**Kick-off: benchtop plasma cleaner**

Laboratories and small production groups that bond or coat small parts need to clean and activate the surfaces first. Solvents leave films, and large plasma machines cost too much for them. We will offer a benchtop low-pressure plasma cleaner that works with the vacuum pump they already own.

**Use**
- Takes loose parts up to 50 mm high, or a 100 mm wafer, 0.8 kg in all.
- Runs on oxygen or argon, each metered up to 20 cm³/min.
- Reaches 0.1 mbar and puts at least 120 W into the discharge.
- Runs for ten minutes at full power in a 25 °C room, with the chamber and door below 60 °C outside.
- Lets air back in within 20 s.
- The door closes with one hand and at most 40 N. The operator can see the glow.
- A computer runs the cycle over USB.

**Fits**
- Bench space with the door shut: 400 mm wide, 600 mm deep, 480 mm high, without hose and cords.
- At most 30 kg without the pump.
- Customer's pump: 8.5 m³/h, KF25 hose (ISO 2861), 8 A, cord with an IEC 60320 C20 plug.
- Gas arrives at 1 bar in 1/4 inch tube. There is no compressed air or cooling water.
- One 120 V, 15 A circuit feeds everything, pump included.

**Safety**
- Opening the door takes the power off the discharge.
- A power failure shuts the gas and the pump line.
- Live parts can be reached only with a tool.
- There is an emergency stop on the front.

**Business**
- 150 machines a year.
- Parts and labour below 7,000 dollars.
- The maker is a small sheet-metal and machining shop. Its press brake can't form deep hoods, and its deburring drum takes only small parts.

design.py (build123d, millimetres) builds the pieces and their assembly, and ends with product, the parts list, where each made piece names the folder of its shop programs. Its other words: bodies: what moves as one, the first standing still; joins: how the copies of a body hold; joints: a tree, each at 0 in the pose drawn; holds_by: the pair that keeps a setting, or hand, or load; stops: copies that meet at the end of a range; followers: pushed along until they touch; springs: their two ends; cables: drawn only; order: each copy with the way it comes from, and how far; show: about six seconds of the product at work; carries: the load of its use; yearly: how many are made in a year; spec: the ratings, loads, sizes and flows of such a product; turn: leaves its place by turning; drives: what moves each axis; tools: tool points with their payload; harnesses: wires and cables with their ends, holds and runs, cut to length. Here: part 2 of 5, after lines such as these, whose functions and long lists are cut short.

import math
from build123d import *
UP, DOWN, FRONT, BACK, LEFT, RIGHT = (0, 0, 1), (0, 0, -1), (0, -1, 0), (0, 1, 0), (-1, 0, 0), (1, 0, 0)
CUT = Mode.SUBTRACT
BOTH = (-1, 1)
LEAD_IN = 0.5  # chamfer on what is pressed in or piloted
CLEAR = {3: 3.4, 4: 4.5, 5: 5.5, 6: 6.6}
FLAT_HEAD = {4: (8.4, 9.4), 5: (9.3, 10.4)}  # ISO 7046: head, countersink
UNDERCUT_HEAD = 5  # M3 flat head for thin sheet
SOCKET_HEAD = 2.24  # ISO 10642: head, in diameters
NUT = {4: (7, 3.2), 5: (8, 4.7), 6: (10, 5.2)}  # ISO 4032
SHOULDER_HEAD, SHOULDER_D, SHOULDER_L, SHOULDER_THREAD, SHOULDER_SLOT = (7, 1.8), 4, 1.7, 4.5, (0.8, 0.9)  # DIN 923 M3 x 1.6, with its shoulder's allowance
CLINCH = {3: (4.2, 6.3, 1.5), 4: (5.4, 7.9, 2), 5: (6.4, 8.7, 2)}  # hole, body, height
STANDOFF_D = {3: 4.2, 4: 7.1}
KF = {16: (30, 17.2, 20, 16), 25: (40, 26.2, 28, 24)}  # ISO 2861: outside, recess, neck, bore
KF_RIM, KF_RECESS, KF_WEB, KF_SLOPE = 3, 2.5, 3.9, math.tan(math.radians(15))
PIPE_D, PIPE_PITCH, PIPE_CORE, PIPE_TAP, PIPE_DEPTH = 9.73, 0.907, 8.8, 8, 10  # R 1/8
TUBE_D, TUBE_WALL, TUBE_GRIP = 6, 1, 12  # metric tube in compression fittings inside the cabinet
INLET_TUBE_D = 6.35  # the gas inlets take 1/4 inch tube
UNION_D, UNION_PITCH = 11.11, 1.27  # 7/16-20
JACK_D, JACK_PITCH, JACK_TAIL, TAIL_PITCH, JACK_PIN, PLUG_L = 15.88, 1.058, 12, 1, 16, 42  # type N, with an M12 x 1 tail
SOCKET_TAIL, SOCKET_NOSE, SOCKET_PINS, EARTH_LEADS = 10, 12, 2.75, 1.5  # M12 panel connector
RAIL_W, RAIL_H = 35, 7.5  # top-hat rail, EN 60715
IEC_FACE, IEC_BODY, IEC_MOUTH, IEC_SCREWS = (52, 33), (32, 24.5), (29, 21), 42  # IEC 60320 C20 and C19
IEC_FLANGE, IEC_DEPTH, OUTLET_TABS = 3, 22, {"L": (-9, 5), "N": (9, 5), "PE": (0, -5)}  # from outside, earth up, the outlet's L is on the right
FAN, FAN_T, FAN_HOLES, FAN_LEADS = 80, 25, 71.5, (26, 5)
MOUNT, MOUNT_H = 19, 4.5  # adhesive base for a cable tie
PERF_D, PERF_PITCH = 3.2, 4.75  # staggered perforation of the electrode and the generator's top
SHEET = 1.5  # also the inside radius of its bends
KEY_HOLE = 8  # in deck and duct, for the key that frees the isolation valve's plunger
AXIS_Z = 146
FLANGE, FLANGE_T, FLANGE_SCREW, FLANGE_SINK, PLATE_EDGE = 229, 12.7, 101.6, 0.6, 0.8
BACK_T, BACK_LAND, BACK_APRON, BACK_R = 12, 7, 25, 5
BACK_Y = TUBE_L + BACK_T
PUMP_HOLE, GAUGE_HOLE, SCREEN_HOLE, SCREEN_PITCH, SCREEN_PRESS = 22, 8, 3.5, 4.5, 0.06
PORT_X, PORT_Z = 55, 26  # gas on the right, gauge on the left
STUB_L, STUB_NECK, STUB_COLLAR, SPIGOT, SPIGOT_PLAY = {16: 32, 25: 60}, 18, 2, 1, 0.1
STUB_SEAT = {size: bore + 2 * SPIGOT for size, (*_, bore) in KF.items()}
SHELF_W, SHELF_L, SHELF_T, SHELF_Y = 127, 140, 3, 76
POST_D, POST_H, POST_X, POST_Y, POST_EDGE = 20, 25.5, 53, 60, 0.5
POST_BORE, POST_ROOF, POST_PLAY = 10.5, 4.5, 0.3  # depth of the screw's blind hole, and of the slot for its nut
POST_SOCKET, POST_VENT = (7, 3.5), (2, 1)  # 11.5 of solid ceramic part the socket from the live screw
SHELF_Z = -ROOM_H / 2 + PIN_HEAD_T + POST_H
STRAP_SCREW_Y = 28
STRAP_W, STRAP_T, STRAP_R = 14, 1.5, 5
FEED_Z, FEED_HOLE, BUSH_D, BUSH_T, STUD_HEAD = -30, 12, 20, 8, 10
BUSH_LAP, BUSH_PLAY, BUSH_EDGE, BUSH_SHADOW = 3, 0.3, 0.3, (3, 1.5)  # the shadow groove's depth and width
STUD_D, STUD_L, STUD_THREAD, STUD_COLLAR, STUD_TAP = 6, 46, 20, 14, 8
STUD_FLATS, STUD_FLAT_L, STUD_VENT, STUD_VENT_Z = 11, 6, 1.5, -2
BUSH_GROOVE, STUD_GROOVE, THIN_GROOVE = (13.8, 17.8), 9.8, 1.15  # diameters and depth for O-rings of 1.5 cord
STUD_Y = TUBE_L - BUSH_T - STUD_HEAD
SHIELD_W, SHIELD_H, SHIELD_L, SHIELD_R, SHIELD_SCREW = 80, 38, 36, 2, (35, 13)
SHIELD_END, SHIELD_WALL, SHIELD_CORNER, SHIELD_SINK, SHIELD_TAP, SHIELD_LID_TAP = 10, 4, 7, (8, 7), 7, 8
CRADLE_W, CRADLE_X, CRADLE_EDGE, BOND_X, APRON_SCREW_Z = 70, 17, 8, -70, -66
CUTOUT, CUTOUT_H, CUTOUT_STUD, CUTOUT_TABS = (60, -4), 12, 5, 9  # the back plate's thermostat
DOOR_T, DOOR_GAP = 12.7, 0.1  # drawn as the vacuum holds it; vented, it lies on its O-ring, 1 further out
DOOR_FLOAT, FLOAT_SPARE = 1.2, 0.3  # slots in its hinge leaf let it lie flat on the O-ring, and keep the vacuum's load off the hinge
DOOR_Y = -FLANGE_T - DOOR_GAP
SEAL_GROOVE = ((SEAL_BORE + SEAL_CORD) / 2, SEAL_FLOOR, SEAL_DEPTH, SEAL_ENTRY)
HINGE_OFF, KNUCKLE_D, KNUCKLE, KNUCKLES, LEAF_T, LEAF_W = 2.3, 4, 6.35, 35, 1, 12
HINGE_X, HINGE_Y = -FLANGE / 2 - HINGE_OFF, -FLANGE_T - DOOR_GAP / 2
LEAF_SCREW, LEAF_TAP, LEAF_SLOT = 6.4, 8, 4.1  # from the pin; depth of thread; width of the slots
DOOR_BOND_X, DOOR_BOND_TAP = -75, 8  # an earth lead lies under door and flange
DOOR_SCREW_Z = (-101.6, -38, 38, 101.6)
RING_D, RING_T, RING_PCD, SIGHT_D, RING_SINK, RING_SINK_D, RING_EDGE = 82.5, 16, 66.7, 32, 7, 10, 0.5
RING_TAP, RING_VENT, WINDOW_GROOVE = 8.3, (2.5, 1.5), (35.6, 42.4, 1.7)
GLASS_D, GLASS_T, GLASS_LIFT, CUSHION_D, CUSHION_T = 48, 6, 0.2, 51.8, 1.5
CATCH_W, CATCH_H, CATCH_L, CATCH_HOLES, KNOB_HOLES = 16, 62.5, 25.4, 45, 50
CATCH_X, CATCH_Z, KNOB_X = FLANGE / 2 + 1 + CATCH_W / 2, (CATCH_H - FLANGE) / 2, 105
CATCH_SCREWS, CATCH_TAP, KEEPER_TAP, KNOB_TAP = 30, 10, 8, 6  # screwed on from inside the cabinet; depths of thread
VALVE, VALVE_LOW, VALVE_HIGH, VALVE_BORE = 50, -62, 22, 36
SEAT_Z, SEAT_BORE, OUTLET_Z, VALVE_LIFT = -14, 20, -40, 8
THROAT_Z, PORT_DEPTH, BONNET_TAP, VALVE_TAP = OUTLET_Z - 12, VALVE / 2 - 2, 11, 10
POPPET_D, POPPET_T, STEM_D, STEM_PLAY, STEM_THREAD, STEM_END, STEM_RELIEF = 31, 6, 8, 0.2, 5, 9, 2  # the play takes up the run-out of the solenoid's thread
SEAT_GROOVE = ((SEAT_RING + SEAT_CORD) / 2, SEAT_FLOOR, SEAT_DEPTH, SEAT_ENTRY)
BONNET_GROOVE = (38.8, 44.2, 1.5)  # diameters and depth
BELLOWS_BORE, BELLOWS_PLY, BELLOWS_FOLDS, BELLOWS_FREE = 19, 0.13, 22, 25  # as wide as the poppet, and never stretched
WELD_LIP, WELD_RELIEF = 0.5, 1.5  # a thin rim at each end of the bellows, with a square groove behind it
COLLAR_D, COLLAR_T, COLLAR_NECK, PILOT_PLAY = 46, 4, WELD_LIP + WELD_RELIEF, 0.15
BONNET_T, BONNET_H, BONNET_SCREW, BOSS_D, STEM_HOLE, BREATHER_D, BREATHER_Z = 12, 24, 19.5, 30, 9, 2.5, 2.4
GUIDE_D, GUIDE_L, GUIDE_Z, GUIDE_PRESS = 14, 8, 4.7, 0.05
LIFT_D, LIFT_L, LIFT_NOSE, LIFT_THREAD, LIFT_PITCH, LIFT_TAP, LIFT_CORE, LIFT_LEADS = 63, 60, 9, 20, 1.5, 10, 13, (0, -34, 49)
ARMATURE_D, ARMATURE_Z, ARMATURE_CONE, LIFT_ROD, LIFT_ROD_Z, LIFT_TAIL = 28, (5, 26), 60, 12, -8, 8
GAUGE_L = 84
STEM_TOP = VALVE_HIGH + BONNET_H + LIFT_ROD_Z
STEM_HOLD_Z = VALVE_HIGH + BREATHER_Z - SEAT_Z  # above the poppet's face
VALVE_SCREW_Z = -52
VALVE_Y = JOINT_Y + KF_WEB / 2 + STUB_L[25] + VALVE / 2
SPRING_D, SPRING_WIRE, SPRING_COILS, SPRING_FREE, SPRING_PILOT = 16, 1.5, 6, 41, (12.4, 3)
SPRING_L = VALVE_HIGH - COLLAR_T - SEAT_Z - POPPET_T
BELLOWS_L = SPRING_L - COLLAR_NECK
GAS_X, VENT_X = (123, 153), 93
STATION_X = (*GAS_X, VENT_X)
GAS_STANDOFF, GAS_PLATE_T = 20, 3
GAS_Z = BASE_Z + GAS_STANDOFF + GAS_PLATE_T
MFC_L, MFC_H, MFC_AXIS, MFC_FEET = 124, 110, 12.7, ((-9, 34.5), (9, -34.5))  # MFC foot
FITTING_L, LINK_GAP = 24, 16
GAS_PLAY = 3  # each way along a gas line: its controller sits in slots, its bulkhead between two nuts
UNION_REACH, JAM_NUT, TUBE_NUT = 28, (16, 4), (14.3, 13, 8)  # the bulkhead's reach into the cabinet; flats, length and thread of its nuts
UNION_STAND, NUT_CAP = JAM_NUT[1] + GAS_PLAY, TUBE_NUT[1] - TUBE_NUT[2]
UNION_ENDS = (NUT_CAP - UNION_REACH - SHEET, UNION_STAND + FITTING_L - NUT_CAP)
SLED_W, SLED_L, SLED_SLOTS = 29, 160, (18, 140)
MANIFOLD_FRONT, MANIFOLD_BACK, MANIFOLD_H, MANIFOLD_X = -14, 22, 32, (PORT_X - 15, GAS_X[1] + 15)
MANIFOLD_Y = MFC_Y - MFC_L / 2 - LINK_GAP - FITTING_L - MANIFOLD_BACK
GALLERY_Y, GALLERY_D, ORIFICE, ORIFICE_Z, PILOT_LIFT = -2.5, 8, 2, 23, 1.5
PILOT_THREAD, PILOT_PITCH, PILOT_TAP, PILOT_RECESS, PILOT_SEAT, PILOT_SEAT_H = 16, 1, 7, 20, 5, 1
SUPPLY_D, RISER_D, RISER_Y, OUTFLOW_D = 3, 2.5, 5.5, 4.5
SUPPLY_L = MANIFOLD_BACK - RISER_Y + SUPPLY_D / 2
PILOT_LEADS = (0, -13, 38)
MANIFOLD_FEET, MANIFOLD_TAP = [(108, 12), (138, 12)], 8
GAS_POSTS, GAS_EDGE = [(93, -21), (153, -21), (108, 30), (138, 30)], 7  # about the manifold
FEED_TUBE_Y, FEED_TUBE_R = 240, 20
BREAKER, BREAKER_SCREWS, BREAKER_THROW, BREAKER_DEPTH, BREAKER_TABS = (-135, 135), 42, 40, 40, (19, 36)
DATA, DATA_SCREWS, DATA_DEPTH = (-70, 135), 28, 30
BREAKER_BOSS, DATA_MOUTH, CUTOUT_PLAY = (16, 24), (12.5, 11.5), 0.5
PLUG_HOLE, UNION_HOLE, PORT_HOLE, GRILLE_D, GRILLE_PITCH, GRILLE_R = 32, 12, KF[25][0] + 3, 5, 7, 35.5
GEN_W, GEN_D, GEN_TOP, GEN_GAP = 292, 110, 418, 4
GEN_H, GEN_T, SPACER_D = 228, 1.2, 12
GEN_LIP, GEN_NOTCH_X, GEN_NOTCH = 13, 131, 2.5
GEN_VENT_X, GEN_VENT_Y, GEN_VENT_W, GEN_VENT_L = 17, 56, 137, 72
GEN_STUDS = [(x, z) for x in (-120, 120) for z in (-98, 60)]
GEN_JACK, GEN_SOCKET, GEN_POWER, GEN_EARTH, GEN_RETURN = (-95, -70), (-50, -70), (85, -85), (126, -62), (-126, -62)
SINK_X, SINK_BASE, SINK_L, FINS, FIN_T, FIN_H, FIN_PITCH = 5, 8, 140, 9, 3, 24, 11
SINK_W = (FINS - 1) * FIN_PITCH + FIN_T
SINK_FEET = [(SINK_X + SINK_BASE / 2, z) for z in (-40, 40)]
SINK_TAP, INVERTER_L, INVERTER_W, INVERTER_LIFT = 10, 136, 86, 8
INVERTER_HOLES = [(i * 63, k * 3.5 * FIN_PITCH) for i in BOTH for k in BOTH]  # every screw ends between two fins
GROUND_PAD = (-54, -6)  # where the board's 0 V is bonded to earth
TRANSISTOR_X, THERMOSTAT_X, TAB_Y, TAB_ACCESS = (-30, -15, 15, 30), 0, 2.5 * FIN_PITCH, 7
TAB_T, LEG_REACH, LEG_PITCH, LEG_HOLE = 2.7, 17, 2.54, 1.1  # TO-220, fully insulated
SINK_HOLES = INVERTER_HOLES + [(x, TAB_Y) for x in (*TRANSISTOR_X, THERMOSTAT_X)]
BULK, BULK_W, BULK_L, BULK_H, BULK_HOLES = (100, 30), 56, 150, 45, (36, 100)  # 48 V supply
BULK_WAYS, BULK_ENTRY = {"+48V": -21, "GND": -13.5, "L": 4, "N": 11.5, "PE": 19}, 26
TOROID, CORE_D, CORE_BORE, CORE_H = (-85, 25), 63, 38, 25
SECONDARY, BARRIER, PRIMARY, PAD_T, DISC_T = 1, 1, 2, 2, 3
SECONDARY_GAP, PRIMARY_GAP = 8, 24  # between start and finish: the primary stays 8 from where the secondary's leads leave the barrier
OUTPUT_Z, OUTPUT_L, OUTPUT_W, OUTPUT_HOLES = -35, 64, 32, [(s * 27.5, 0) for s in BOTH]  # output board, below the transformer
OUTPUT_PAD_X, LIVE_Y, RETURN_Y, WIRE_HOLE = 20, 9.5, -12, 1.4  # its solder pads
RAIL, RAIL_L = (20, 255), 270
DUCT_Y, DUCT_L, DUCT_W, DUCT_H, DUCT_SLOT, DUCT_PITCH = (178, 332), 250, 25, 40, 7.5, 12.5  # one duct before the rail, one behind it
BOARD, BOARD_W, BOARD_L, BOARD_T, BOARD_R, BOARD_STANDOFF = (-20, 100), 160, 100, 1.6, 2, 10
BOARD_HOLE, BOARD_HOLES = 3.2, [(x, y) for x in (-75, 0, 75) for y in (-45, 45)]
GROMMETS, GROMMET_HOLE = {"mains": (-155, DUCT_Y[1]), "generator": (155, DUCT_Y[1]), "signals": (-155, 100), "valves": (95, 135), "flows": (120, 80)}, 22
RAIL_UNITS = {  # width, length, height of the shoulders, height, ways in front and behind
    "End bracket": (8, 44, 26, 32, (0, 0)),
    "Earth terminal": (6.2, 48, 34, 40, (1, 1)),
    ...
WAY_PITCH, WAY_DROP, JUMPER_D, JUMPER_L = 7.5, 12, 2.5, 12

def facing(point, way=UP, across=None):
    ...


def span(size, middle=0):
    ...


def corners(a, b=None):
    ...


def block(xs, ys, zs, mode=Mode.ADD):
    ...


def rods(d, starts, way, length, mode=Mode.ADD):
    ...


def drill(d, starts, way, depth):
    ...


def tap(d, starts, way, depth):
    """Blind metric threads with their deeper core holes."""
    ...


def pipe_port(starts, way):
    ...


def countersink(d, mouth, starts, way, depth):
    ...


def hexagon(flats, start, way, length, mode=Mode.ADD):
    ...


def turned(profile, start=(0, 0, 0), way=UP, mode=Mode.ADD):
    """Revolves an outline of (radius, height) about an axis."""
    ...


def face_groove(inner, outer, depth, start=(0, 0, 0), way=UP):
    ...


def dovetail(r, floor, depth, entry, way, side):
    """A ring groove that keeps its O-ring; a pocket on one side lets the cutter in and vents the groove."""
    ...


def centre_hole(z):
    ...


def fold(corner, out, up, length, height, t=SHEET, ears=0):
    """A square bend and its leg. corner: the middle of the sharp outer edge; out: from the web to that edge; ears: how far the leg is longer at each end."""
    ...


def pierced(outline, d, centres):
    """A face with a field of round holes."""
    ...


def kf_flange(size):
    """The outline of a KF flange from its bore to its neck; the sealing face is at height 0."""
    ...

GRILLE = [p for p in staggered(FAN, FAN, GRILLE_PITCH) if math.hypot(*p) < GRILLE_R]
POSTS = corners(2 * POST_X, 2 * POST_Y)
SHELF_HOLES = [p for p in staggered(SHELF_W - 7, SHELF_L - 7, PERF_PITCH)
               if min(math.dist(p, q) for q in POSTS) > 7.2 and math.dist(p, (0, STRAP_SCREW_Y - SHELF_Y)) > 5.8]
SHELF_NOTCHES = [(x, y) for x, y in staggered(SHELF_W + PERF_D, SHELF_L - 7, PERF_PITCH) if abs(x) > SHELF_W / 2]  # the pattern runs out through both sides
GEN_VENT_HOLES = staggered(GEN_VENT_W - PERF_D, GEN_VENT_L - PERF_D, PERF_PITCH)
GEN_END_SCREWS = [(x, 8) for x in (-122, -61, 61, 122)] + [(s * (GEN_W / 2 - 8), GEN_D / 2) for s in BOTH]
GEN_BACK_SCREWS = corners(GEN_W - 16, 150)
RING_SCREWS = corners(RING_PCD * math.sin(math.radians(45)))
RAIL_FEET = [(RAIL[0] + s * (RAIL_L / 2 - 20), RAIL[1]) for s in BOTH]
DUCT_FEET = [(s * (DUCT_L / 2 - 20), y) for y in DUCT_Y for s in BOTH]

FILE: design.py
def make_electrode():
    with BuildSketch() as outline:
        RectangleRounded(SHELF_W, SHELF_L, 1)
        with Locations(*SHELF_NOTCHES):
            Circle(PERF_D / 2, mode=CUT)
    with BuildPart() as shelf:
        extrude(pierced(outline.sketch, PERF_D, SHELF_HOLES), SHELF_T, dir=UP)
        countersink(4, FLAT_HEAD[4][1], [(x, y, SHELF_T) for x, y in POSTS], DOWN, SHELF_T)
        countersink(3, SOCKET_HEAD * 3, [(0, STRAP_SCREW_Y - SHELF_Y, SHELF_T)], DOWN, SHELF_T)
    return shelf.part


def make_post():
    with BuildPart() as post:
        rods(POST_D, [(0, 0, 0)], UP, POST_H)
        chamfer(post.edges().filter_by(GeomType.CIRCLE), POST_EDGE)
        drill(CLEAR[4], [(0, 0, POST_H)], DOWN, POST_BORE)
        with BuildSketch(Plane.XY.offset(POST_H - POST_ROOF)):  # the nut slides in from the rear
            with Locations((0, POST_D / 2 - 1)):
                SlotCenterToCenter(POST_D, NUT[4][0] + POST_PLAY, rotation=90)
        extrude(amount=-NUT[4][1] - POST_PLAY, mode=CUT)
        drill(POST_SOCKET[0], [(0, 0, 0)], UP, POST_SOCKET[1])
        block(span(POST_VENT[0]), (0, POST_D), (0, POST_VENT[1]), CUT)  # vents the socket to the rear
    return post.part


def make_feed_strap():
    reach, drop = STUD_Y - STRAP_SCREW_Y, SHELF_Z - FEED_Z
    with BuildPart() as strap:
        block(span(STRAP_W), (-reach - STRAP_W / 2, -2 * STRAP_T), (-STRAP_T, 0))
        fold((0, 0, 0), BACK, DOWN, STRAP_W, drop + STRAP_W / 2, STRAP_T)
        fillet(strap.edges().filter_by(Axis.Z).group_by(Axis.Y)[0] + strap.edges().filter_by(Axis.Y).group_by(Axis.Z)[0], STRAP_R)
        drill(CLINCH[3][0], [(0, -reach, 0)], DOWN, STRAP_T)
        drill(CLEAR[4], [(0, 0, -drop)], FRONT, STRAP_T)
    return strap.part


def make_feed_stud():
    r, head = STUD_D / 2, STUD_COLLAR / 2
    with BuildPart() as stud:  # its end is threaded M6
        turned([(0, -STUD_HEAD), (head - 1, -STUD_HEAD), (head, 1 - STUD_HEAD), (head, 0), (r, 0), (r, STUD_L - 0.7), (r - 0.7, STUD_L), (0, STUD_L)])
        centre_hole(STUD_L)
        tap(4, [(0, 0, -STUD_HEAD)], UP, STUD_TAP)
        drill(STUD_VENT, [(0, 0, STUD_VENT_Z)], FRONT, head)  # vents the blind hole
        for s in BOTH:  # spanner flats
            block((s * STUD_FLATS / 2, s * head), span(STUD_COLLAR), (-STUD_HEAD, STUD_FLAT_L - STUD_HEAD), CUT)
    return stud.part


def make_feed_bush():
    deep, wide = BUSH_SHADOW
    with BuildPart() as bush:  # one O-ring under the stud's head, one in the wall
        rods(BUSH_D, [(0, 0, 0)], DOWN, BUSH_T)
        chamfer(bush.edges().filter_by(GeomType.CIRCLE), BUSH_EDGE)
        rods(FEED_HOLE - BUSH_PLAY, [(0, 0, 0)], UP, BACK_T + BUSH_LAP)
        chamfer(bush.edges().sort_by(Axis.Z)[-1], LEAD_IN)
        Hole((STUD_D + BUSH_PLAY) / 2)
        drill(STUD_GROOVE, [(0, 0, -BUSH_T)], UP, THIN_GROOVE)
        face_groove(BUSH_D - 2 * deep, BUSH_D, wide, (0, 0, -(BUSH_T + wide) / 2))  # sputtered metal doesn't reach its root
    return bush.part


def make_feed_collar():
    with BuildPart() as collar:  # laps over the bush, so that no gap leads from the stud to the wall
        rods(BUSH_D, [(0, 0, 0)], UP, BUSH_T)
        chamfer(collar.edges().filter_by(GeomType.CIRCLE), BUSH_EDGE)
        Hole((STUD_D + BUSH_PLAY) / 2)
        drill(FEED_HOLE + BUSH_PLAY, [(0, 0, 0)], UP, BUSH_LAP + 2 * BUSH_PLAY)
    return collar.part


def make_chamber_thermostat():
    with BuildPart() as thermostat:
        turned([(0, CUTOUT_H), (7.5, CUTOUT_H), (8, CUTOUT_H - 0.5), (8, 0), (2, 0), *shank(4, CUTOUT_STUD)])
        hexagon(17, (0, 0, 0), UP, 3)
        for x in span(CUTOUT_TABS):
            block(span(0.5, x), span(4.8), (CUTOUT_H, CUTOUT_H + 7))
    return thermostat.part


def make_shield():
    x, z = SHIELD_SCREW
    with BuildPart() as shield:
        with BuildSketch(Plane.XZ):
            RectangleRounded(SHIELD_W, SHIELD_H, SHIELD_R)
            RectangleRounded(SHIELD_W - 2 * SHIELD_END, SHIELD_H - 2 * SHIELD_WALL, SHIELD_CORNER, mode=CUT)
        extrude(amount=-SHIELD_L)
        drill(CLEAR[4], [(s * x, 0, s * z) for s in BOTH], BACK, SHIELD_L)
        drill(SHIELD_SINK[0], [(s * x, SHIELD_L, s * z) for s in BOTH], FRONT, SHIELD_SINK[1])
        tap(3, [(s * x, SHIELD_L, -s * z) for s in BOTH], FRONT, SHIELD_LID_TAP)
        drill(JACK_TAIL, [(-SHIELD_W / 2, SHIELD_L / 2, 0)], RIGHT, SHIELD_END)  # M12 x 1
    return shield.part


def make_shield_lid():
    with BuildPart() as lid:
        with BuildSketch(Plane.XZ):
            RectangleRounded(SHIELD_W, SHIELD_H, SHIELD_R)
            with Locations(*[(s * SHIELD_SCREW[0], -s * SHIELD_SCREW[1]) for s in BOTH]):
                Circle(CLEAR[3] / 2, mode=CUT)
        extrude(amount=-SHEET)
    return lid.part


def make_jack():
    r = JACK_D / 2
    with BuildPart() as jack:  # N jack
        turned([(0, -JACK_PIN), (1.2, -JACK_PIN), (1.2, -12), (4, -12), (4, -10), (JACK_TAIL / 2, -10), (JACK_TAIL / 2, 0), (r, 0), (r, 17), (6.8, 17), (6.8, 19),
                (4.1, 19), (4.1, 10), (1.5, 10), (1.5, 15), (0, 15)])
        hexagon(19, (0, 0, 0), UP, 3.5)
    return jack.part


def make_coaxial_plug():
    with BuildPart() as plug:  # drawn about its jack's shoulder
        turned([(JACK_D / 2, 9), (10, 9), (10, 24), (6, 24), (6, 32), (3.5, 32), (3.5, PLUG_L), (0, PLUG_L), (0, 19), (JACK_D / 2, 19)])
    return plug.part


# ======== Door

def make_door():
    with BuildPart() as door:  # its inner face, y = 0, and the strip under the hinge leaf are masked when it is coated
        with BuildSketch(Plane.XZ):
            Rectangle(FLANGE, FLANGE)
        extrude(amount=DOOR_T)
        chamfer(door.edges().filter_by(Plane.XZ), PLATE_EDGE)
        drill(SIGHT_D, [(0, 0, 0)], FRONT, DOOR_T)
        dovetail(*SEAL_GROOVE, FRONT, DOWN)
        face_groove(*WINDOW_GROOVE, (0, -DOOR_T, 0), BACK)
        tap(5, [(x, -DOOR_T, z) for x, z in RING_SCREWS], BACK, RING_TAP)
        tap(3, [(KNOB_X, -DOOR_T, z) for z in span(KNOB_HOLES, CATCH_Z)], BACK, KNOB_TAP)  # for a knob catch, which this machine lacks
        tap(3, [(-FLANGE / 2, HINGE_Y - LEAF_SCREW - DOOR_Y, z) for z in DOOR_SCREW_Z], RIGHT, LEAF_TAP)
        tap(4, [(DOOR_BOND_X, -DOOR_T / 2, -FLANGE / 2)], UP, DOOR_BOND_TAP)  # in a masked spot
    return door.part


def make_viewport_ring():
    with BuildPart() as ring:
        with BuildSketch():
            Circle(RING_D / 2)
            Circle(SIGHT_D / 2, mode=CUT)
        extrude(amount=RING_T)
        chamfer(ring.edges().group_by(Axis.Z)[-1], RING_EDGE)
        drill(CUSHION_D + 0.2, [(0, 0, 0)], UP, GLASS_LIFT + GLASS_T + CUSHION_T)
        with Locations(*[(x, y, RING_T) for x, y in RING_SCREWS]):
            CounterBoreHole(CLEAR[5] / 2, RING_SINK_D / 2, RING_SINK)
        with PolarLocations((RING_D + RING_PCD) / 4, 4, 45):  # grooves vent the screw holes
            Box(RING_SINK_D, RING_VENT[0], 2 * RING_VENT[1], mode=CUT)
    return ring.part


def make_disc(d, bore, t):
    with BuildPart() as disc:
        with BuildSketch():
            Circle(d / 2)
            if bore:
                Circle(bore / 2, mode=CUT)
        extrude(amount=t)
    return disc.part


def make_window():
    return make_disc(GLASS_D, 0, GLASS_T)


def make_window_cushion():
    r, seat, sight = CUSHION_D / 2, GLASS_D / 2 + 0.15, SIGHT_D / 2 + 3
    with BuildPart() as cup:  # centres the pane and keeps it off the metal
        turned([(sight, 0), (seat, 0), (seat, 1 - GLASS_T), (r, 1 - GLASS_T), (r, CUSHION_T - 0.5), (r - 0.5, CUSHION_T), (sight, CUSHION_T)])
    return cup.part


def make_leaf(side, screws):
    """A leaf of the continuous hinge, about the pin's axis: side 1 lies on the flange and has the pin, side -1 on the door."""
    low = -KNUCKLES * KNUCKLE / 2
    starts = [low + k * KNUCKLE + 0.1 for k in range(side < 0, KNUCKLES, 2)]
    with BuildPart() as leaf:
        block((HINGE_OFF - LEAF_T, HINGE_OFF), (side * 2.4, side * LEAF_W), (low + 0.1, -low - 0.1))
        with BuildSketch(*[Plane.XY.offset(z) for z in starts]):
            Circle(KNUCKLE_D / 2)
            with Locations((HINGE_OFF - LEAF_T / 2, side * 1.3)):
                Rectangle(LEAF_T, 2.4)
        extrude(amount=KNUCKLE - 0.2)
        rods(2 if side > 0 else 2.1, [(0, 0, low + 0.1)], UP, -2 * low - 0.2, Mode.ADD if side > 0 else CUT)
        if side > 0:
            drill(CLEAR[3], [(HINGE_OFF, LEAF_SCREW, z) for z in screws], LEFT, LEAF_T)
        else:
            with BuildSketch(Plane.YZ.offset(HINGE_OFF)):  # greased slots, under the screws' heads
                with Locations(*[(-LEAF_SCREW - (DOOR_FLOAT - FLOAT_SPARE) / 2, z) for z in screws]):
                    SlotOverall(SHOULDER_D + DOOR_FLOAT + FLOAT_SPARE, LEAF_SLOT)
            extrude(amount=-LEAF_T, mode=CUT)
    return leaf.part


def make_catch_block():
    with BuildPart() as spacer:
        block(span(CATCH_W), (-CATCH_L, 0), span(CATCH_H))
        tap(3, [(0, -CATCH_L, z) for z in span(CATCH_HOLES)], BACK, KEEPER_TAP)
        tap(4, [(0, 0, z) for z in span(CATCH_SCREWS)], FRONT, CATCH_TAP)
    return spacer.part


# ======== Vacuum line

def make_valve_body():
    with BuildPart() as body:
        block(span(VALVE), span(VALVE), (VALVE_LOW, VALVE_HIGH))
        drill(VALVE_BORE, [(0, 0, VALVE_HIGH)], DOWN, VALVE_HIGH - SEAT_Z)  # its floor is the seat
        drill(SEAT_BORE, [(0, 0, SEAT_Z)], DOWN, SEAT_Z - THROAT_Z)
        drill(COLLAR_D, [(0, 0, VALVE_HIGH)], DOWN, COLLAR_T)
        face_groove(*BONNET_GROOVE, (0, 0, VALVE_HIGH - COLLAR_T), DOWN)
        for start, way in (((0, -VALVE / 2, 0), BACK), ((0, VALVE / 2, OUTLET_Z), FRONT)):
            drill(PUMP_HOLE, [start], way, PORT_DEPTH)
            drill(STUB_SEAT[25], [start], way, SPIGOT)
        tap(4, [(x, y, VALVE_HIGH) for x, y in corners(2 * BONNET_SCREW)], DOWN, BONNET_TAP)
        tap(4, [(s * CRADLE_X, -VALVE / 2, VALVE_SCREW_Z) for s in BOTH], BACK, VALVE_TAP)
    return body.part


def make_bonnet():
    with BuildPart() as bonnet:
        block(span(VALVE), span(VALVE), (0, BONNET_T))
        rods(BOSS_D, [(0, 0, 0)], UP, BONNET_H)
        rods(BELLOWS_BORE - PILOT_PLAY, [(0, 0, 0)], DOWN, COLLAR_T)  # centres it in the collar and seats the spring
        chamfer(bonnet.edges().sort_by(Axis.Z)[0], LEAD_IN)
        Hole(STEM_HOLE / 2)
        drill(BREATHER_D, [(0, 0, BREATHER_Z)], RIGHT, VALVE / 2)  # the bellows breathes and is leak tested here
        drill(GUIDE_D, [(0, 0, GUIDE_Z)], UP, BONNET_H)
        drill(LIFT_THREAD - LIFT_PITCH, [(0, 0, BONNET_H)], DOWN, LIFT_CORE)
        drill(LIFT_THREAD, [(0, 0, BONNET_H)], DOWN, LIFT_TAP)  # M20 x 1.5, for the solenoid
        drill(CLEAR[4], [(x, y, 0) for x, y in corners(2 * BONNET_SCREW)], UP, BONNET_T)
    return bonnet.part


def make_stem_guide():
    with BuildPart() as guide:
        rods(GUIDE_D + GUIDE_PRESS, [(0, 0, 0)], UP, GUIDE_L)
        chamfer(guide.edges().sort_by(Axis.Z)[0], LEAD_IN)
        Hole(STEM_D / 2)
    return guide.part


def make_poppet():
    r, stem, top, (pilot, step) = POPPET_D / 2, (STEM_D - STEM_PLAY) / 2, STEM_TOP - SEAT_Z, SPRING_PILOT
    crest, root = STEM_THREAD / 2, STEM_THREAD / 2 - 0.6
    with BuildPart() as poppet:  # a step centres the spring; M5 into the plunger
        turned([(0, 0), (r, 0), (r, POPPET_T), (pilot / 2, POPPET_T), (pilot / 2, POPPET_T + step), (stem, POPPET_T + step), (stem, top - 1), (stem - 0.3, top),
                (root, top), (root, top + STEM_RELIEF), (crest, top + STEM_RELIEF), (crest, top + STEM_END - 0.6), (root, top + STEM_END), (0, top + STEM_END)])
        face_groove(POPPET_D - 2 * WELD_RELIEF, POPPET_D, WELD_RELIEF, (0, 0, POPPET_T - WELD_LIP), DOWN)
        dovetail(*SEAT_GROOVE, UP, FRONT)
        drill(BREATHER_D, [(-stem, 0, STEM_HOLD_Z)], RIGHT, STEM_D)  # a pin through the breather keeps the key's torque off the bellows
        centre_hole(top + STEM_END)
    return poppet.part


def make_valve_bellows():
    """Its mean circle is a little wider than the seat's seal, so the air inside it balances a vented pump line: the valve holds 1 bar either way."""
    return make_disc(POPPET_D, BELLOWS_BORE, BELLOWS_L)


def make_bellows_collar():
    with BuildPart() as collar:  # its seal face is z = 0; the bonnet clamps it into the body
        rods(COLLAR_D - PILOT_PLAY, [(0, 0, 0)], UP, COLLAR_T)
        rods(POPPET_D, [(0, 0, 0)], DOWN, COLLAR_NECK)
        face_groove(POPPET_D - 2 * WELD_RELIEF, POPPET_D, WELD_RELIEF, way=DOWN)
        Hole(BELLOWS_BORE / 2)
    return collar.part


def make_valve_spring():
    return make_disc(SPRING_D, SPRING_D - 2 * SPRING_WIRE, SPRING_L)  # the room that its coils take


def lift_armature(play=0, lift=0):
    """The solenoid's rod, conical armature and tail; with play and lift, the room that they move in."""
    (low, high), rod, r, tail = ARMATURE_Z, LIFT_ROD / 2 + play, ARMATURE_D / 2 + play, LIFT_TAIL / 2 + play
    low, cone = low - bool(lift), (r - tail) / math.tan(math.radians(ARMATURE_CONE / 2))
    return [(rod, -LIFT_NOSE if lift else LIFT_ROD_Z), (rod, low), (r, low), (r, high + lift), (tail, high + lift + cone), (tail, LIFT_L)]


def make_lift_solenoid():
    r, nose = LIFT_D / 2, LIFT_THREAD / 2
    with BuildPart() as case:
        turned([(nose, -LIFT_NOSE), (nose, 0), (r - 1, 0), (r, 1), (r, LIFT_L - 1), (r - 1, LIFT_L), *lift_armature(0.05, VALVE_LIFT)[::-1]])
        block(span(14), (LIFT_LEADS[1], 3 - r), span(10, LIFT_LEADS[2]))
    return case.part


def make_lift_plunger():
    with BuildPart() as plunger:  # a key in its tail screws it onto the stem
        turned([(0, LIFT_ROD_Z), *lift_armature(), (0, LIFT_L)])
        drill(STEM_THREAD, [(0, 0, LIFT_ROD_Z)], UP, STEM_END + 2)
        hexagon(4, (0, 0, LIFT_L), DOWN, 4, CUT)
    return plunger.part


def make_centring_ring(size):
    lip, bore, web = KF[size][1] / 2 - 0.1, KF[size][3] / 2, {16: 9, 25: 14}[size]
    half = [(bore, KF_WEB / 2 + 2), (lip, KF_WEB / 2 + 2), (lip, KF_WEB / 2), (web, KF_WEB / 2)]
    with BuildPart() as ring:  # KF ring
        turned(half + [(r, -z) for r, z in half[::-1]])
    return ring.part


def clamp_radius(size):
    return KF[size][0] / 2 + 7.5


def make_clamp_half(size, side):
    """Half a KF clamp about the z axis: side -1 has the hinge's fork and the bolt, side 1 its tongue and the nut's seat."""
    flange, bore, outside, grip = KF[size][0] / 2, KF[size][2] / 2 + 1.5, clamp_radius(size), KF_RIM + KF_WEB / 2
    half = [(outside, 8), (bore, 8), (bore, grip + (flange - bore) * KF_SLOPE), (flange + 2.25, grip - 2.25 * KF_SLOPE)]
    with BuildPart() as clamp:
        turned(half + [(r, -z) for r, z in half[::-1]])
        block(span(4 * outside), (side, side * outside * 2), span(16), Mode.INTERSECT)
        block((outside - 3, outside + 12), (side, side * 10), span(12))
        for z, length in ((-3, 6),) if side > 0 else ((-8, 4.8), (3.2, 4.8)):
            rods(9, [(-outside - 5, 0, z)], UP, length)
            block((-outside - 5, 2 - outside), (side, side * 4.5), (z, z + length))
        drill(4 if side < 0 else 4.1, [(-outside - 5, 0, -8)], UP, 16)
        rods(CLEAR[5] if side > 0 else 5, [(outside + 6, -1, 0)], BACK, 21, CUT if side > 0 else Mode.ADD)
    return clamp.part


def make_gauge():
    with BuildPart() as gauge:  # KF16 flange
        turned(kf_flange(16) + [(10, 22), (17, 22), (18, 23), (18, GAUGE_L - 1), (17, GAUGE_L), (0, GAUGE_L), (0, 40), (8, 40)])
        block(span(12), span(9), (GAUGE_L - 13, GAUGE_L), CUT)  # RJ45, with its comb of contacts
        block(span(8), (1.5, 4.5), (GAUGE_L - 13, GAUGE_L - 1))
    return gauge.part


# ======== Gas panel

def make_gas_plate():
    with BuildPart() as plate:
        block((VENT_X - 13, MANIFOLD_X[1]), (GAS_POSTS[0][1] - GAS_EDGE, GAS_POSTS[-1][1] + GAS_EDGE), (-GAS_PLATE_T, 0))
        fillet(plate.edges().filter_by(Axis.Z), 3)
        drill(CLEAR[4], [(x, y, 0) for x, y in GAS_POSTS + MANIFOLD_FEET], DOWN, GAS_PLATE_T)
    return plate.part


def make_controller_plate():
    with BuildPart() as plate:  # with its bulkhead drawn, a flow controller slides back off its link and lifts out on this plate
        with BuildSketch():
            RectangleRounded(SLED_W, SLED_L, 3)
            with Locations(*MFC_FEET):
                Circle(CLEAR[4] / 2, mode=CUT)
            with GridLocations(*SLED_SLOTS, 2, 2):
                SlotCenterToCenter(2 * GAS_PLAY, CLEAR[4], rotation=90, mode=CUT)
        extrude(amount=-GAS_PLATE_T)
    return plate.part


def make_manifold():
    left, right = MANIFOLD_X
    stations, floor = [(x, 0, MANIFOLD_H) for x in STATION_X], ORIFICE_Z - PILOT_SEAT_H
    with BuildPart() as manifold:
        block(MANIFOLD_X, (MANIFOLD_FRONT, MANIFOLD_BACK), (0, MANIFOLD_H))
        drill(PILOT_THREAD - PILOT_PITCH, stations, DOWN, MANIFOLD_H - floor)
        drill(PILOT_THREAD, stations, DOWN, PILOT_TAP)  # M16 x 1, for the solenoids
        drill(PILOT_RECESS, stations, DOWN, THIN_GROOVE)  # their O-rings
        rods(PILOT_SEAT, [(x, 0, floor) for x in STATION_X], UP, PILOT_SEAT_H)
        pipe_port([(x, MANIFOLD_BACK, MFC_AXIS) for x in (*STATION_X, PORT_X)], FRONT)
        drill(SUPPLY_D, [(x, MANIFOLD_BACK, MFC_AXIS) for x in STATION_X], FRONT, SUPPLY_L)
        drill(RISER_D, [(x, RISER_Y, MFC_AXIS) for x in STATION_X], UP, ORIFICE_Z - MFC_AXIS)  # up beside the seat
        drill(ORIFICE, [(x, 0, MFC_AXIS) for x in STATION_X], UP, ORIFICE_Z - MFC_AXIS)
        drill(GALLERY_D, [(left, GALLERY_Y, MFC_AXIS)], RIGHT, right - left)  # drilled from both ends and plugged
        pipe_port([(left, GALLERY_Y, MFC_AXIS)], RIGHT)
        pipe_port([(right, GALLERY_Y, MFC_AXIS)], LEFT)
        drill(OUTFLOW_D, [(PORT_X, MANIFOLD_BACK, MFC_AXIS)], FRONT, MANIFOLD_BACK - GALLERY_Y)
        tap(4, [(x, y, 0) for x, y in MANIFOLD_FEET], UP, MANIFOLD_TAP)
    return manifold.part


def make_pilot_coil():
    with BuildPart() as coil:
        turned([(4.05, -6), (8, -6), (8, 0), (11, 0), (11, 3), (7, 3), (7, 8), (11, 8), (11, 38), (4, 38), (4, 43), (0, 43), (0, 20 + PILOT_LIFT), (4.05, 20 + PILOT_LIFT)])
        hexagon(17, (0, 0, 3), UP, 5)
        hexagon(13, (0, 0, 38), UP, 4)
        drill(8.1, [(0, 0, 3)], UP, 5)
        block(span(9), (PILOT_LEADS[1] - 3, -9), (PILOT_LEADS[2] - 9, PILOT_LEADS[2]))
    return coil.part


def make_pilot_plunger():
    tip = ORIFICE_Z - MANIFOLD_H
    with BuildPart() as plunger:
        turned([(0, tip), (3, tip), (4, tip + 1), (4, 20), (0, 20)])
    return plunger.part


def tube_end(start, way):
    """A compression fitting's hexagon, neck and nut, with the socket for its tube."""
    along = lambda length: tuple(Vector(start) + Vector(way) * length)
    hexagon(14.3, start, way, 5)
    rods(UNION_D, [start], way, 11)
    hexagon(14.3, along(11), way, FITTING_L - 11)
    drill(TUBE_D, [along(FITTING_L - TUBE_GRIP)], way, TUBE_GRIP)


def make_connector():
    with BuildPart() as connector:
        tube_end((0, 0, 0), UP)
        rods(PIPE_D, [(0, 0, 0)], DOWN, 7)
        Hole(TUBE_D / 2 - TUBE_WALL)
    return connector.part


def make_bulkhead():
    inner, outer = UNION_ENDS
    with BuildPart() as union:  # drawn about the panel's face; its hexagon is outside, so it draws out rearward
        rods(UNION_D, [(0, 0, inner)], UP, outer - inner)
        hexagon(TUBE_NUT[0], (0, 0, UNION_STAND), UP, 5)
        drill(TUBE_D, [(0, 0, inner)], UP, TUBE_GRIP - NUT_CAP)
        drill(INLET_TUBE_D, [(0, 0, outer)], DOWN, TUBE_GRIP - NUT_CAP)
        Hole(TUBE_D / 2 - TUBE_WALL)
    return union.part


def make_tube_nut(tube):
    flats, length, threaded = TUBE_NUT
    with BuildPart() as nut:
        hexagon(flats, (0, 0, 0), UP, length)
        drill(UNION_D, [(0, 0, 0)], UP, threaded)
        Hole(tube / 2 + 0.05)
    return nut.part


def make_plug():
    with BuildPart() as plug:
        rods(PIPE_D, [(0, 0, 0)], DOWN, 7)
        hexagon(5, (0, 0, 0), DOWN, 4, CUT)
    return plug.part


def make_vent_filter():
    with BuildPart() as vent:
        turned([(0, -7), (PIPE_D / 2, -7), (PIPE_D / 2, 0), (5.5, 0), (5.5, 4), (4, 18), (0, 18)])
        hexagon(13, (0, 0, 0), UP, 4)
        drill(5, [(0, 0, -7)], UP, 23)
    return vent.part


def make_flow_controller():
    length = MFC_L - 2 * FITTING_L
    with BuildPart() as mfc:
        block(span(25), span(length), (0, 2 * MFC_AXIS))
        block(span(24), span(length - 2), (2 * MFC_AXIS, MFC_H))
        fillet(mfc.edges().filter_by(Axis.X).group_by(Axis.Z)[-1], 4)
        block(span(12.5), span(31), (MFC_H, MFC_H + 2))  # D-sub 9
        for s in BOTH:
            tube_end((0, s * length / 2, MFC_AXIS), (0, s, 0))
        drill(TUBE_D - 2 * TUBE_WALL, [(0, -MFC_L / 2, MFC_AXIS)], BACK, MFC_L)
        drill(4, [(x, y, 0) for x, y in MFC_FEET], UP, 8)
    return mfc.part


def make_gas_link():
    return make_disc(TUBE_D, TUBE_D - 2 * TUBE_WALL, LINK_GAP + 2 * TUBE_GRIP)

def make_feed_tube():
    """From the manifold's outlet rearward, up, and forward into the back plate; the riser stands on y = 0."""
    reach, rise = FITTING_L - TUBE_GRIP - FEED_TUBE_Y, AXIS_Z + PORT_Z - GAS_Z - MFC_AXIS
    start = MANIFOLD_Y + MANIFOLD_BACK + reach
    with BuildPart() as tube:
        with BuildLine(Plane.YZ) as path:
            FilletPolyline((start, 0), (0, 0), (0, rise), (BACK_Y + reach, rise), radius=FEED_TUBE_R)
        with BuildSketch(facing((0, start, 0), BACK)):
            Circle(TUBE_D / 2)
            Circle(TUBE_D / 2 - TUBE_WALL, mode=CUT)
        sweep(path=path.wire())
    return tube.part


# ======== Generator

def make_generator_chassis():
    t, bend, end, back = GEN_T, 2 * GEN_T, GEN_H / 2 - GEN_T, GEN_D - GEN_T
    with BuildPart() as chassis:
        block(span(GEN_W - 2 * bend), (0, t), span(2 * end))
        for k in BOTH:
            block(span(2 * GEN_NOTCH_X), (0, t), (k * (end - bend), k * end), CUT)
            for s in BOTH:  # bend reliefs
                block((s * GEN_NOTCH_X, s * (GEN_NOTCH_X + GEN_NOTCH)), (0, t), (k * (end - bend - t), k * end), CUT)
            fold((0, 0, k * end), (0, 0, k), BACK, 2 * GEN_NOTCH_X, GEN_LIP, t)
        for s in BOTH:
            fold((s * GEN_W / 2, 0, 0), (s, 0, 0), BACK, 2 * (end - bend), back - bend, t)
            fold((s * GEN_W / 2, back, 0), BACK, (-s, 0, 0), 2 * (end - bend), GEN_LIP, t)
            for k in BOTH:
                fold((s * GEN_W / 2, back / 2, k * end), (0, 0, k), (-s, 0, 0), back - 4 * bend, GEN_LIP, t)
        for k in BOTH:
            drill(CLINCH[3][0], [(x, y, k * end) for x, y in GEN_END_SCREWS], (0, 0, -k), t)
        drill(CLINCH[3][0], [(x, back, z) for x, z in GEN_BACK_SCREWS], FRONT, t)
        for d, places in (
            (5, GEN_STUDS), (4, [GEN_EARTH, GEN_RETURN]), (JACK_TAIL + 0.2, [GEN_JACK, GEN_SOCKET, GEN_POWER]), (CLEAR[5], [TOROID]), (CLEAR[4], SINK_FEET),
            (CLEAR[3], [(BULK[0] + x, BULK[1] + z) for x, z in corners(*BULK_HOLES)]), (STANDOFF_D[3], [(TOROID[0] + x, OUTPUT_Z) for x, _ in OUTPUT_HOLES]),
        ):
            drill(d, [(x, 0, z) for x, z in places], BACK, t)
    return chassis.part


def make_generator_cover():
    t, bend, end = GEN_T, 2 * GEN_T, GEN_H / 2
    with BuildPart() as cover:
        block(span(GEN_W), (GEN_D - t, GEN_D), span(GEN_H - 2 * bend))
        for k in BOTH:
            fold((0, GEN_D, k * end), (0, 0, k), FRONT, GEN_W, GEN_D - bend, t)
            countersink(3, UNDERCUT_HEAD, [(x, y, k * end) for x, y in GEN_END_SCREWS], (0, 0, -k), t)
        countersink(3, UNDERCUT_HEAD, [(x, GEN_D, z) for x, z in GEN_BACK_SCREWS], FRONT, t)
        drill(CLEAR[4], [(GEN_VENT_X + x, GEN_VENT_Y + y, -end) for x, y in corners(FAN_HOLES)], UP, t)
        drill(GRILLE_D, [(GEN_VENT_X + x, GEN_VENT_Y + y, -end) for x, y in GRILLE], UP, t)
        drill(PERF_D, [(GEN_VENT_X + x, GEN_VENT_Y + y, end) for x, y in GEN_VENT_HOLES], DOWN, t)
    return cover.part


def make_generator_spacer():
    return make_disc(SPACER_D, CLEAR[5], GEN_GAP)  # keeps the generator clear of the lid's lip


def make_heat_sink():
    with BuildPart() as sink:
        with BuildSketch():
            Rectangle(SINK_BASE, SINK_W, align=Align.MIN)
            with Locations(*[(SINK_BASE, k * FIN_PITCH) for k in range(FINS)]):
                Rectangle(FIN_H, FIN_T, align=Align.MIN)
        extrude(amount=SINK_L / 2, both=True)
        tap(4, [(x - SINK_X, 0, z) for x, z in SINK_FEET], BACK, SINK_TAP)
        drill(3, [(0, SINK_W / 2 + y, z) for z, y in SINK_HOLES], RIGHT, SINK_BASE)  # M3
    return sink.part


def make_power_package(legs):
    with BuildPart() as package:  # TO-220 on its back, about its screw, with the legs bent up into the board
        block(span(10.2), (-12.5, 3.3), (0, TAB_T))
        block(span(10.2), (-12.5, -3.4), (0, 4.7))
        Hole(BOARD_HOLE / 2)
        for k in legs:
            block(span(LEG_HOLE + 0.2, k * LEG_PITCH), (-LEG_REACH - 0.6, -12.5), (TAB_T - 0.5, TAB_T))
            rods(LEG_HOLE - 0.15, [(k * LEG_PITCH, -LEG_REACH, TAB_T)], UP, INVERTER_LIFT + BOARD_T + 1 - TAB_T)
    return package.part


def make_inverter_board():
    with BuildPart() as board:
        with BuildSketch():
            RectangleRounded(INVERTER_L, INVERTER_W, BOARD_R)
            with Locations(*INVERTER_HOLES):
                Circle(BOARD_HOLE / 2, mode=CUT)
            with Locations(*[(x, TAB_Y) for x in (*TRANSISTOR_X, THERMOSTAT_X)]):  # for the screwdriver
                Circle(TAB_ACCESS / 2, mode=CUT)
            with Locations(GROUND_PAD):
                Circle(WIRE_HOLE / 2, mode=CUT)
            for xs, pitch, count in ((TRANSISTOR_X, LEG_PITCH, 3), ([THERMOSTAT_X], 2 * LEG_PITCH, 2)):
                with Locations(*[(x, TAB_Y - LEG_REACH) for x in xs]), GridLocations(pitch, 0, count, 1):
                    Circle(LEG_HOLE / 2, mode=CUT)
        extrude(amount=BOARD_T)
    return board.part


def make_output_board():
    with BuildPart() as board:  # the electrode's blocking capacitor and bleeder
        with BuildSketch():
            RectangleRounded(OUTPUT_L, OUTPUT_W, BOARD_R)
            with Locations(*OUTPUT_HOLES):
                Circle(BOARD_HOLE / 2, mode=CUT)
            with Locations(*[(s * OUTPUT_PAD_X, y) for s in BOTH for y in (LIVE_Y, RETURN_Y)]):
                Circle(WIRE_HOLE / 2, mode=CUT)
        extrude(amount=BOARD_T)
    return board.part


def make_bulk_supply():
    with BuildPart() as supply:
        block(span(BULK_W), (0, BULK_H), span(BULK_L))
        block(span(BULK_W - 4), (20, BULK_H), (-BULK_L / 2, 14 - BULK_L / 2), CUT)  # the terminals' step
        block(span(BULK_W - 6), (20, BULK_ENTRY + 9), (-BULK_L / 2, 12 - BULK_L / 2))
        drill(4, [(x, BULK_ENTRY, -BULK_L / 2) for x in BULK_WAYS.values()], UP, 2)
        drill(5, [(x, BULK_ENTRY + 9, 6 - BULK_L / 2) for x in BULK_WAYS.values()], FRONT, 3)
        with Locations(*[(0, BULK_H, z) for z in range(-45, 66, 10)]):
            Box(BULK_W - 16, 2, 4, mode=CUT)
        drill(3, [(x, 0, z) for x, z in corners(*BULK_HOLES)], BACK, 6)
    return supply.part


def make_ring_layer(inner, outer, gap=0):
    """The room round the ferrite ring between two distances from it; with no inner distance, the ring itself."""
    with BuildPart() as layer:
        with BuildSketch(Plane.XZ), Locations(((CORE_D + CORE_BORE) / 4, 0)):
            RectangleRounded((CORE_D - CORE_BORE) / 2 + 2 * outer, CORE_H + 2 * outer, 1 + outer)
            if inner is not None:
                RectangleRounded((CORE_D - CORE_BORE) / 2 + 2 * inner, CORE_H + 2 * inner, 1 + inner, mode=CUT)
        revolve(axis=Axis.Z)
        if gap:  # the turns spread on the outside, where a gap parts the start from the finish
            block(((CORE_D + CORE_BORE) / 4, CORE_D), span(gap), span(CORE_H - 2), CUT)
    return layer.part


def make_secondary_winding():
    return make_ring_layer(0, SECONDARY, SECONDARY_GAP)  # 125 turns, 750 V


def make_winding_barrier():
    return make_ring_layer(SECONDARY, SECONDARY + BARRIER, SECONDARY_GAP)  # polyimide tape, reinforced insulation between the windings


def make_primary_winding():
    return make_ring_layer(SECONDARY + BARRIER, SECONDARY + BARRIER + PRIMARY, PRIMARY_GAP)  # 8 turns of litz, 48 V at 50 kHz


def make_transformer_pad():
    return make_disc(CORE_D + 3, CLEAR[5], PAD_T)


def make_transformer_disc():
    return make_disc(CORE_D - 3, CLEAR[5], DISC_T)


def make_fan_frame():
    with BuildPart() as frame:
        with BuildSketch():
            RectangleRounded(FAN, FAN, 4)
            Circle(FAN / 2 - 2, mode=CUT)
            with Locations(*corners(FAN_HOLES)):
                Circle(CLEAR[4] / 2, mode=CUT)
        extrude(amount=FAN_T)
        with BuildSketch():
            Circle(16)
            Rectangle(FAN - 2, 4)
            Rectangle(4, FAN - 2)
        extrude(amount=3)
        turned([(0, 3), (6, 3), (6, 4), (4, 4), (4, 16), (5, 16), (5, 18), (0, 18)])
    return frame.part


def make_fan_rotor():
    with BuildPart() as rotor:
        with Locations((0, 0, 14)), PolarLocations(25, 7):
            Box(22, 18, 1.2, rotation=(45, 0, 0))
        turned([(4.05, 4.05), (16, 4.05), (16, 23), (0, 23), (0, 18.2), (5.2, 18.2), (5.2, 15.95), (4.05, 15.95)])
    return rotor.part


# ======== Mains and control gear

def make_socket(pins):
    with BuildPart() as socket:  # IEC 60320: C20 with pins, C19 without
        with BuildSketch():
            RectangleRounded(*IEC_FACE, 5)
            with GridLocations(IEC_SCREWS, 0, 2, 1):
                Circle(CLEAR[3] / 2, mode=CUT)
        extrude(amount=IEC_FLANGE)
        block(*map(span, IEC_BODY), (-IEC_DEPTH, 0))
        if pins:
            block(*map(span, IEC_MOUTH), (-17, IEC_FLANGE), CUT)
        for x, y in ((-6.5, 4), (6.5, 4), (0, -4)):
            block(span(5, x), span(2, y), (-17, -1 if pins else IEC_FLANGE), Mode.ADD if pins else CUT)
        for x, y in OUTLET_TABS.values():
            block(span(6.3, x), span(0.8, y), (-IEC_DEPTH - 9, -IEC_DEPTH))
    return socket.part


def make_round_socket(pins, d):
    with BuildPart() as socket:  # M12, IEC 61076-2; an earth contact is longer, so it makes first and breaks last
        rods(JACK_TAIL, [(0, 0, -SOCKET_TAIL)], UP, SOCKET_TAIL + SOCKET_NOSE)
        hexagon(16, (0, 0, 0), UP, 3)
        drill(8.4, [(0, 0, SOCKET_NOSE)], DOWN, 8)
        for name, (x, y) in pins.items():
            rods(d, [(x, y, SOCKET_NOSE - 8)], UP, 6 + EARTH_LEADS * (name == "PE"))
    return socket.part


def make_breaker_case():
    with BuildPart() as case:
        block(span(38), span(51), (-BREAKER_DEPTH, 0))
        block(*map(span, BREAKER_BOSS), (0, 4))
        block(span(10.2), span(14), (-8, 4), CUT)
        drill(3.1, [(-7, 0, -1)], RIGHT, 14)
        drill(3, [(0, s * BREAKER_SCREWS / 2, 0) for s in BOTH], DOWN, 6)
        for x, y in corners(*BREAKER_TABS):
            block(span(6.3, x), span(0.8, y), (-BREAKER_DEPTH - 9, -BREAKER_DEPTH))
    return case.part


def make_breaker_toggle():
    with BuildPart() as toggle:
        rods(12, [(-5, 0, -1)], RIGHT, 10)
        rods(3, [(-6.9, 0, -1)], RIGHT, 13.8)
        with Locations(Location((0, 0, -1), (BREAKER_THROW / 2, 0, 0))):
            Box(10, 5, 18, align=(Align.CENTER, Align.CENTER, Align.MIN))
    return toggle.part


def make_data_socket():
    with BuildPart() as socket:  # USB-B, through the panel
        with BuildSketch():
            SlotCenterToCenter(DATA_SCREWS, 9)
        extrude(amount=-7)
        block(span(18), span(16), (-DATA_DEPTH, 0))
        block(span(8.5), span(7.8), (-9, 0), CUT)
        drill(3, [(s * DATA_SCREWS / 2, 0, 0) for s in BOTH], DOWN, 7)
    return socket.part


def make_rail():
    half = [(13.5, 0), (13.5, RAIL_H - 1), (RAIL_W / 2, RAIL_H - 1), (RAIL_W / 2, RAIL_H), (12.5, RAIL_H), (12.5, 1)]
    with BuildPart() as rail:
        with BuildSketch(Plane.YZ):
            Polygon(*half, *[(-y, z) for y, z in half[::-1]], align=None)
        extrude(amount=RAIL_L / 2, both=True)
        drill(CLEAR[4], [(x - RAIL[0], 0, 0) for x, _ in RAIL_FEET], UP, 1)
    return rail.part


def ways(count):
    return [(k - (count - 1) / 2) * WAY_PITCH for k in range(count)]


def make_rail_unit(name):
    """A unit that snaps onto the rail, whose top is z = 0; wires enter its ends, under a row of screws in each shoulder."""
    (width, length, shoulder, height, counts), lip = RAIL_UNITS[name], RAIL_W / 2
    with BuildPart() as unit:
        with BuildSketch(Plane.YZ):
            Rectangle(length, shoulder, align=(Align.CENTER, Align.MIN))
            Rectangle(length - 24, height, align=(Align.CENTER, Align.MIN))
            hook = Polygon((lip, 0), (lip, -1), (lip - 0.6, -1), (lip + 0.4, -4), (lip + 1.6, -4), (lip + 1.6, 0), align=None)
            mirror(hook, Plane.YZ)
        extrude(amount=width / 2, both=True)
        for s, count in zip(BOTH, counts):
            for x in ways(count):
                drill(4, [(x, s * (length / 2 - 6), shoulder)], DOWN, 4)
                drill(4, [(x, s * length / 2, shoulder - WAY_DROP)], (0, -s, 0), 2)
        if name == "Terminal":
            drill(JUMPER_D, [(0, 0, height)], DOWN, JUMPER_L + 1)
    return unit.part


def make_jumper():
    pitch = RAIL_UNITS["Terminal"][0]
    with BuildPart() as jumper:
        block((-2.5, pitch + 2.5), span(3.5), (0, 4))
        rods(JUMPER_D, [(0, 0, 0), (pitch, 0, 0)], DOWN, JUMPER_L)
    return jumper.part


def make_duct():
    with BuildPart() as duct:
        block(span(DUCT_L), span(DUCT_W), (0, DUCT_H))
        block(span(DUCT_L), span(DUCT_W + 1.2), (DUCT_H - 2, DUCT_H))  # beads for the cover
        block(span(DUCT_L), span(DUCT_W - 3), (1.5, DUCT_H), CUT)
        with Locations((0, 0, 10)), GridLocations(DUCT_PITCH, 0, round(DUCT_L / DUCT_PITCH) - 1, 1):
            Box(DUCT_SLOT, DUCT_W + 2, DUCT_H, align=(Align.CENTER, Align.CENTER, Align.MIN), mode=CUT)
        drill(CLEAR[4], [(x, 0, 0) for x, _ in DUCT_FEET[:2]], UP, 1.5)
        drill(KEY_HOLE, [(0, VALVE_Y - DUCT_Y[1], 0)], UP, 1.5)
    return duct.part


def make_duct_cover():
    w = DUCT_W / 2
    half = [(w + 0.7, 0), (w + 0.7, -2), (w + 0.1, -2), (w + 0.9, -5), (w + 1.9, -5), (w + 1.9, 1.2)]
    with BuildPart() as cover:
        with BuildSketch(Plane.YZ):
            Polygon(*half, *[(-y, z) for y, z in half[::-1]], align=None)
        extrude(amount=DUCT_L / 2, both=True)
    return cover.part


def make_grommet():
    r, t = GROMMET_HOLE / 2, SHEET
    with BuildPart() as grommet:
        turned([(r - 3, -2), (r + 1.5, -2), (r + 1.5, 0), (r, 0), (r, t), (r + 3, t), (r + 3, t + 2.5), (r - 3, t + 2.5)])
        fillet(grommet.edges().group_by(Axis.Z)[0] + grommet.edges().group_by(Axis.Z)[-1], 1.2)
    return grommet.part


def make_tie_mount():
    with BuildPart() as mount:
        with BuildSketch():
            RectangleRounded(MOUNT, MOUNT, 1.5)
        extrude(amount=1.5)
        block(span(9), span(6), (0, MOUNT_H))
        block(span(5), span(6), (1.5, MOUNT_H - 1.2), CUT)
    return mount.part


def make_control_board():
    with BuildPart() as board:
        with BuildSketch():
            RectangleRounded(BOARD_W, BOARD_L, BOARD_R)
            with Locations(*BOARD_HOLES):
                Circle(BOARD_HOLE / 2, mode=CUT)
        extrude(amount=BOARD_T)
    return board.part


# ======== Standard parts

def shank(d, length):
    return [(d / 2, 0.12 * d - length), (0.38 * d, -length), (0, -length)]
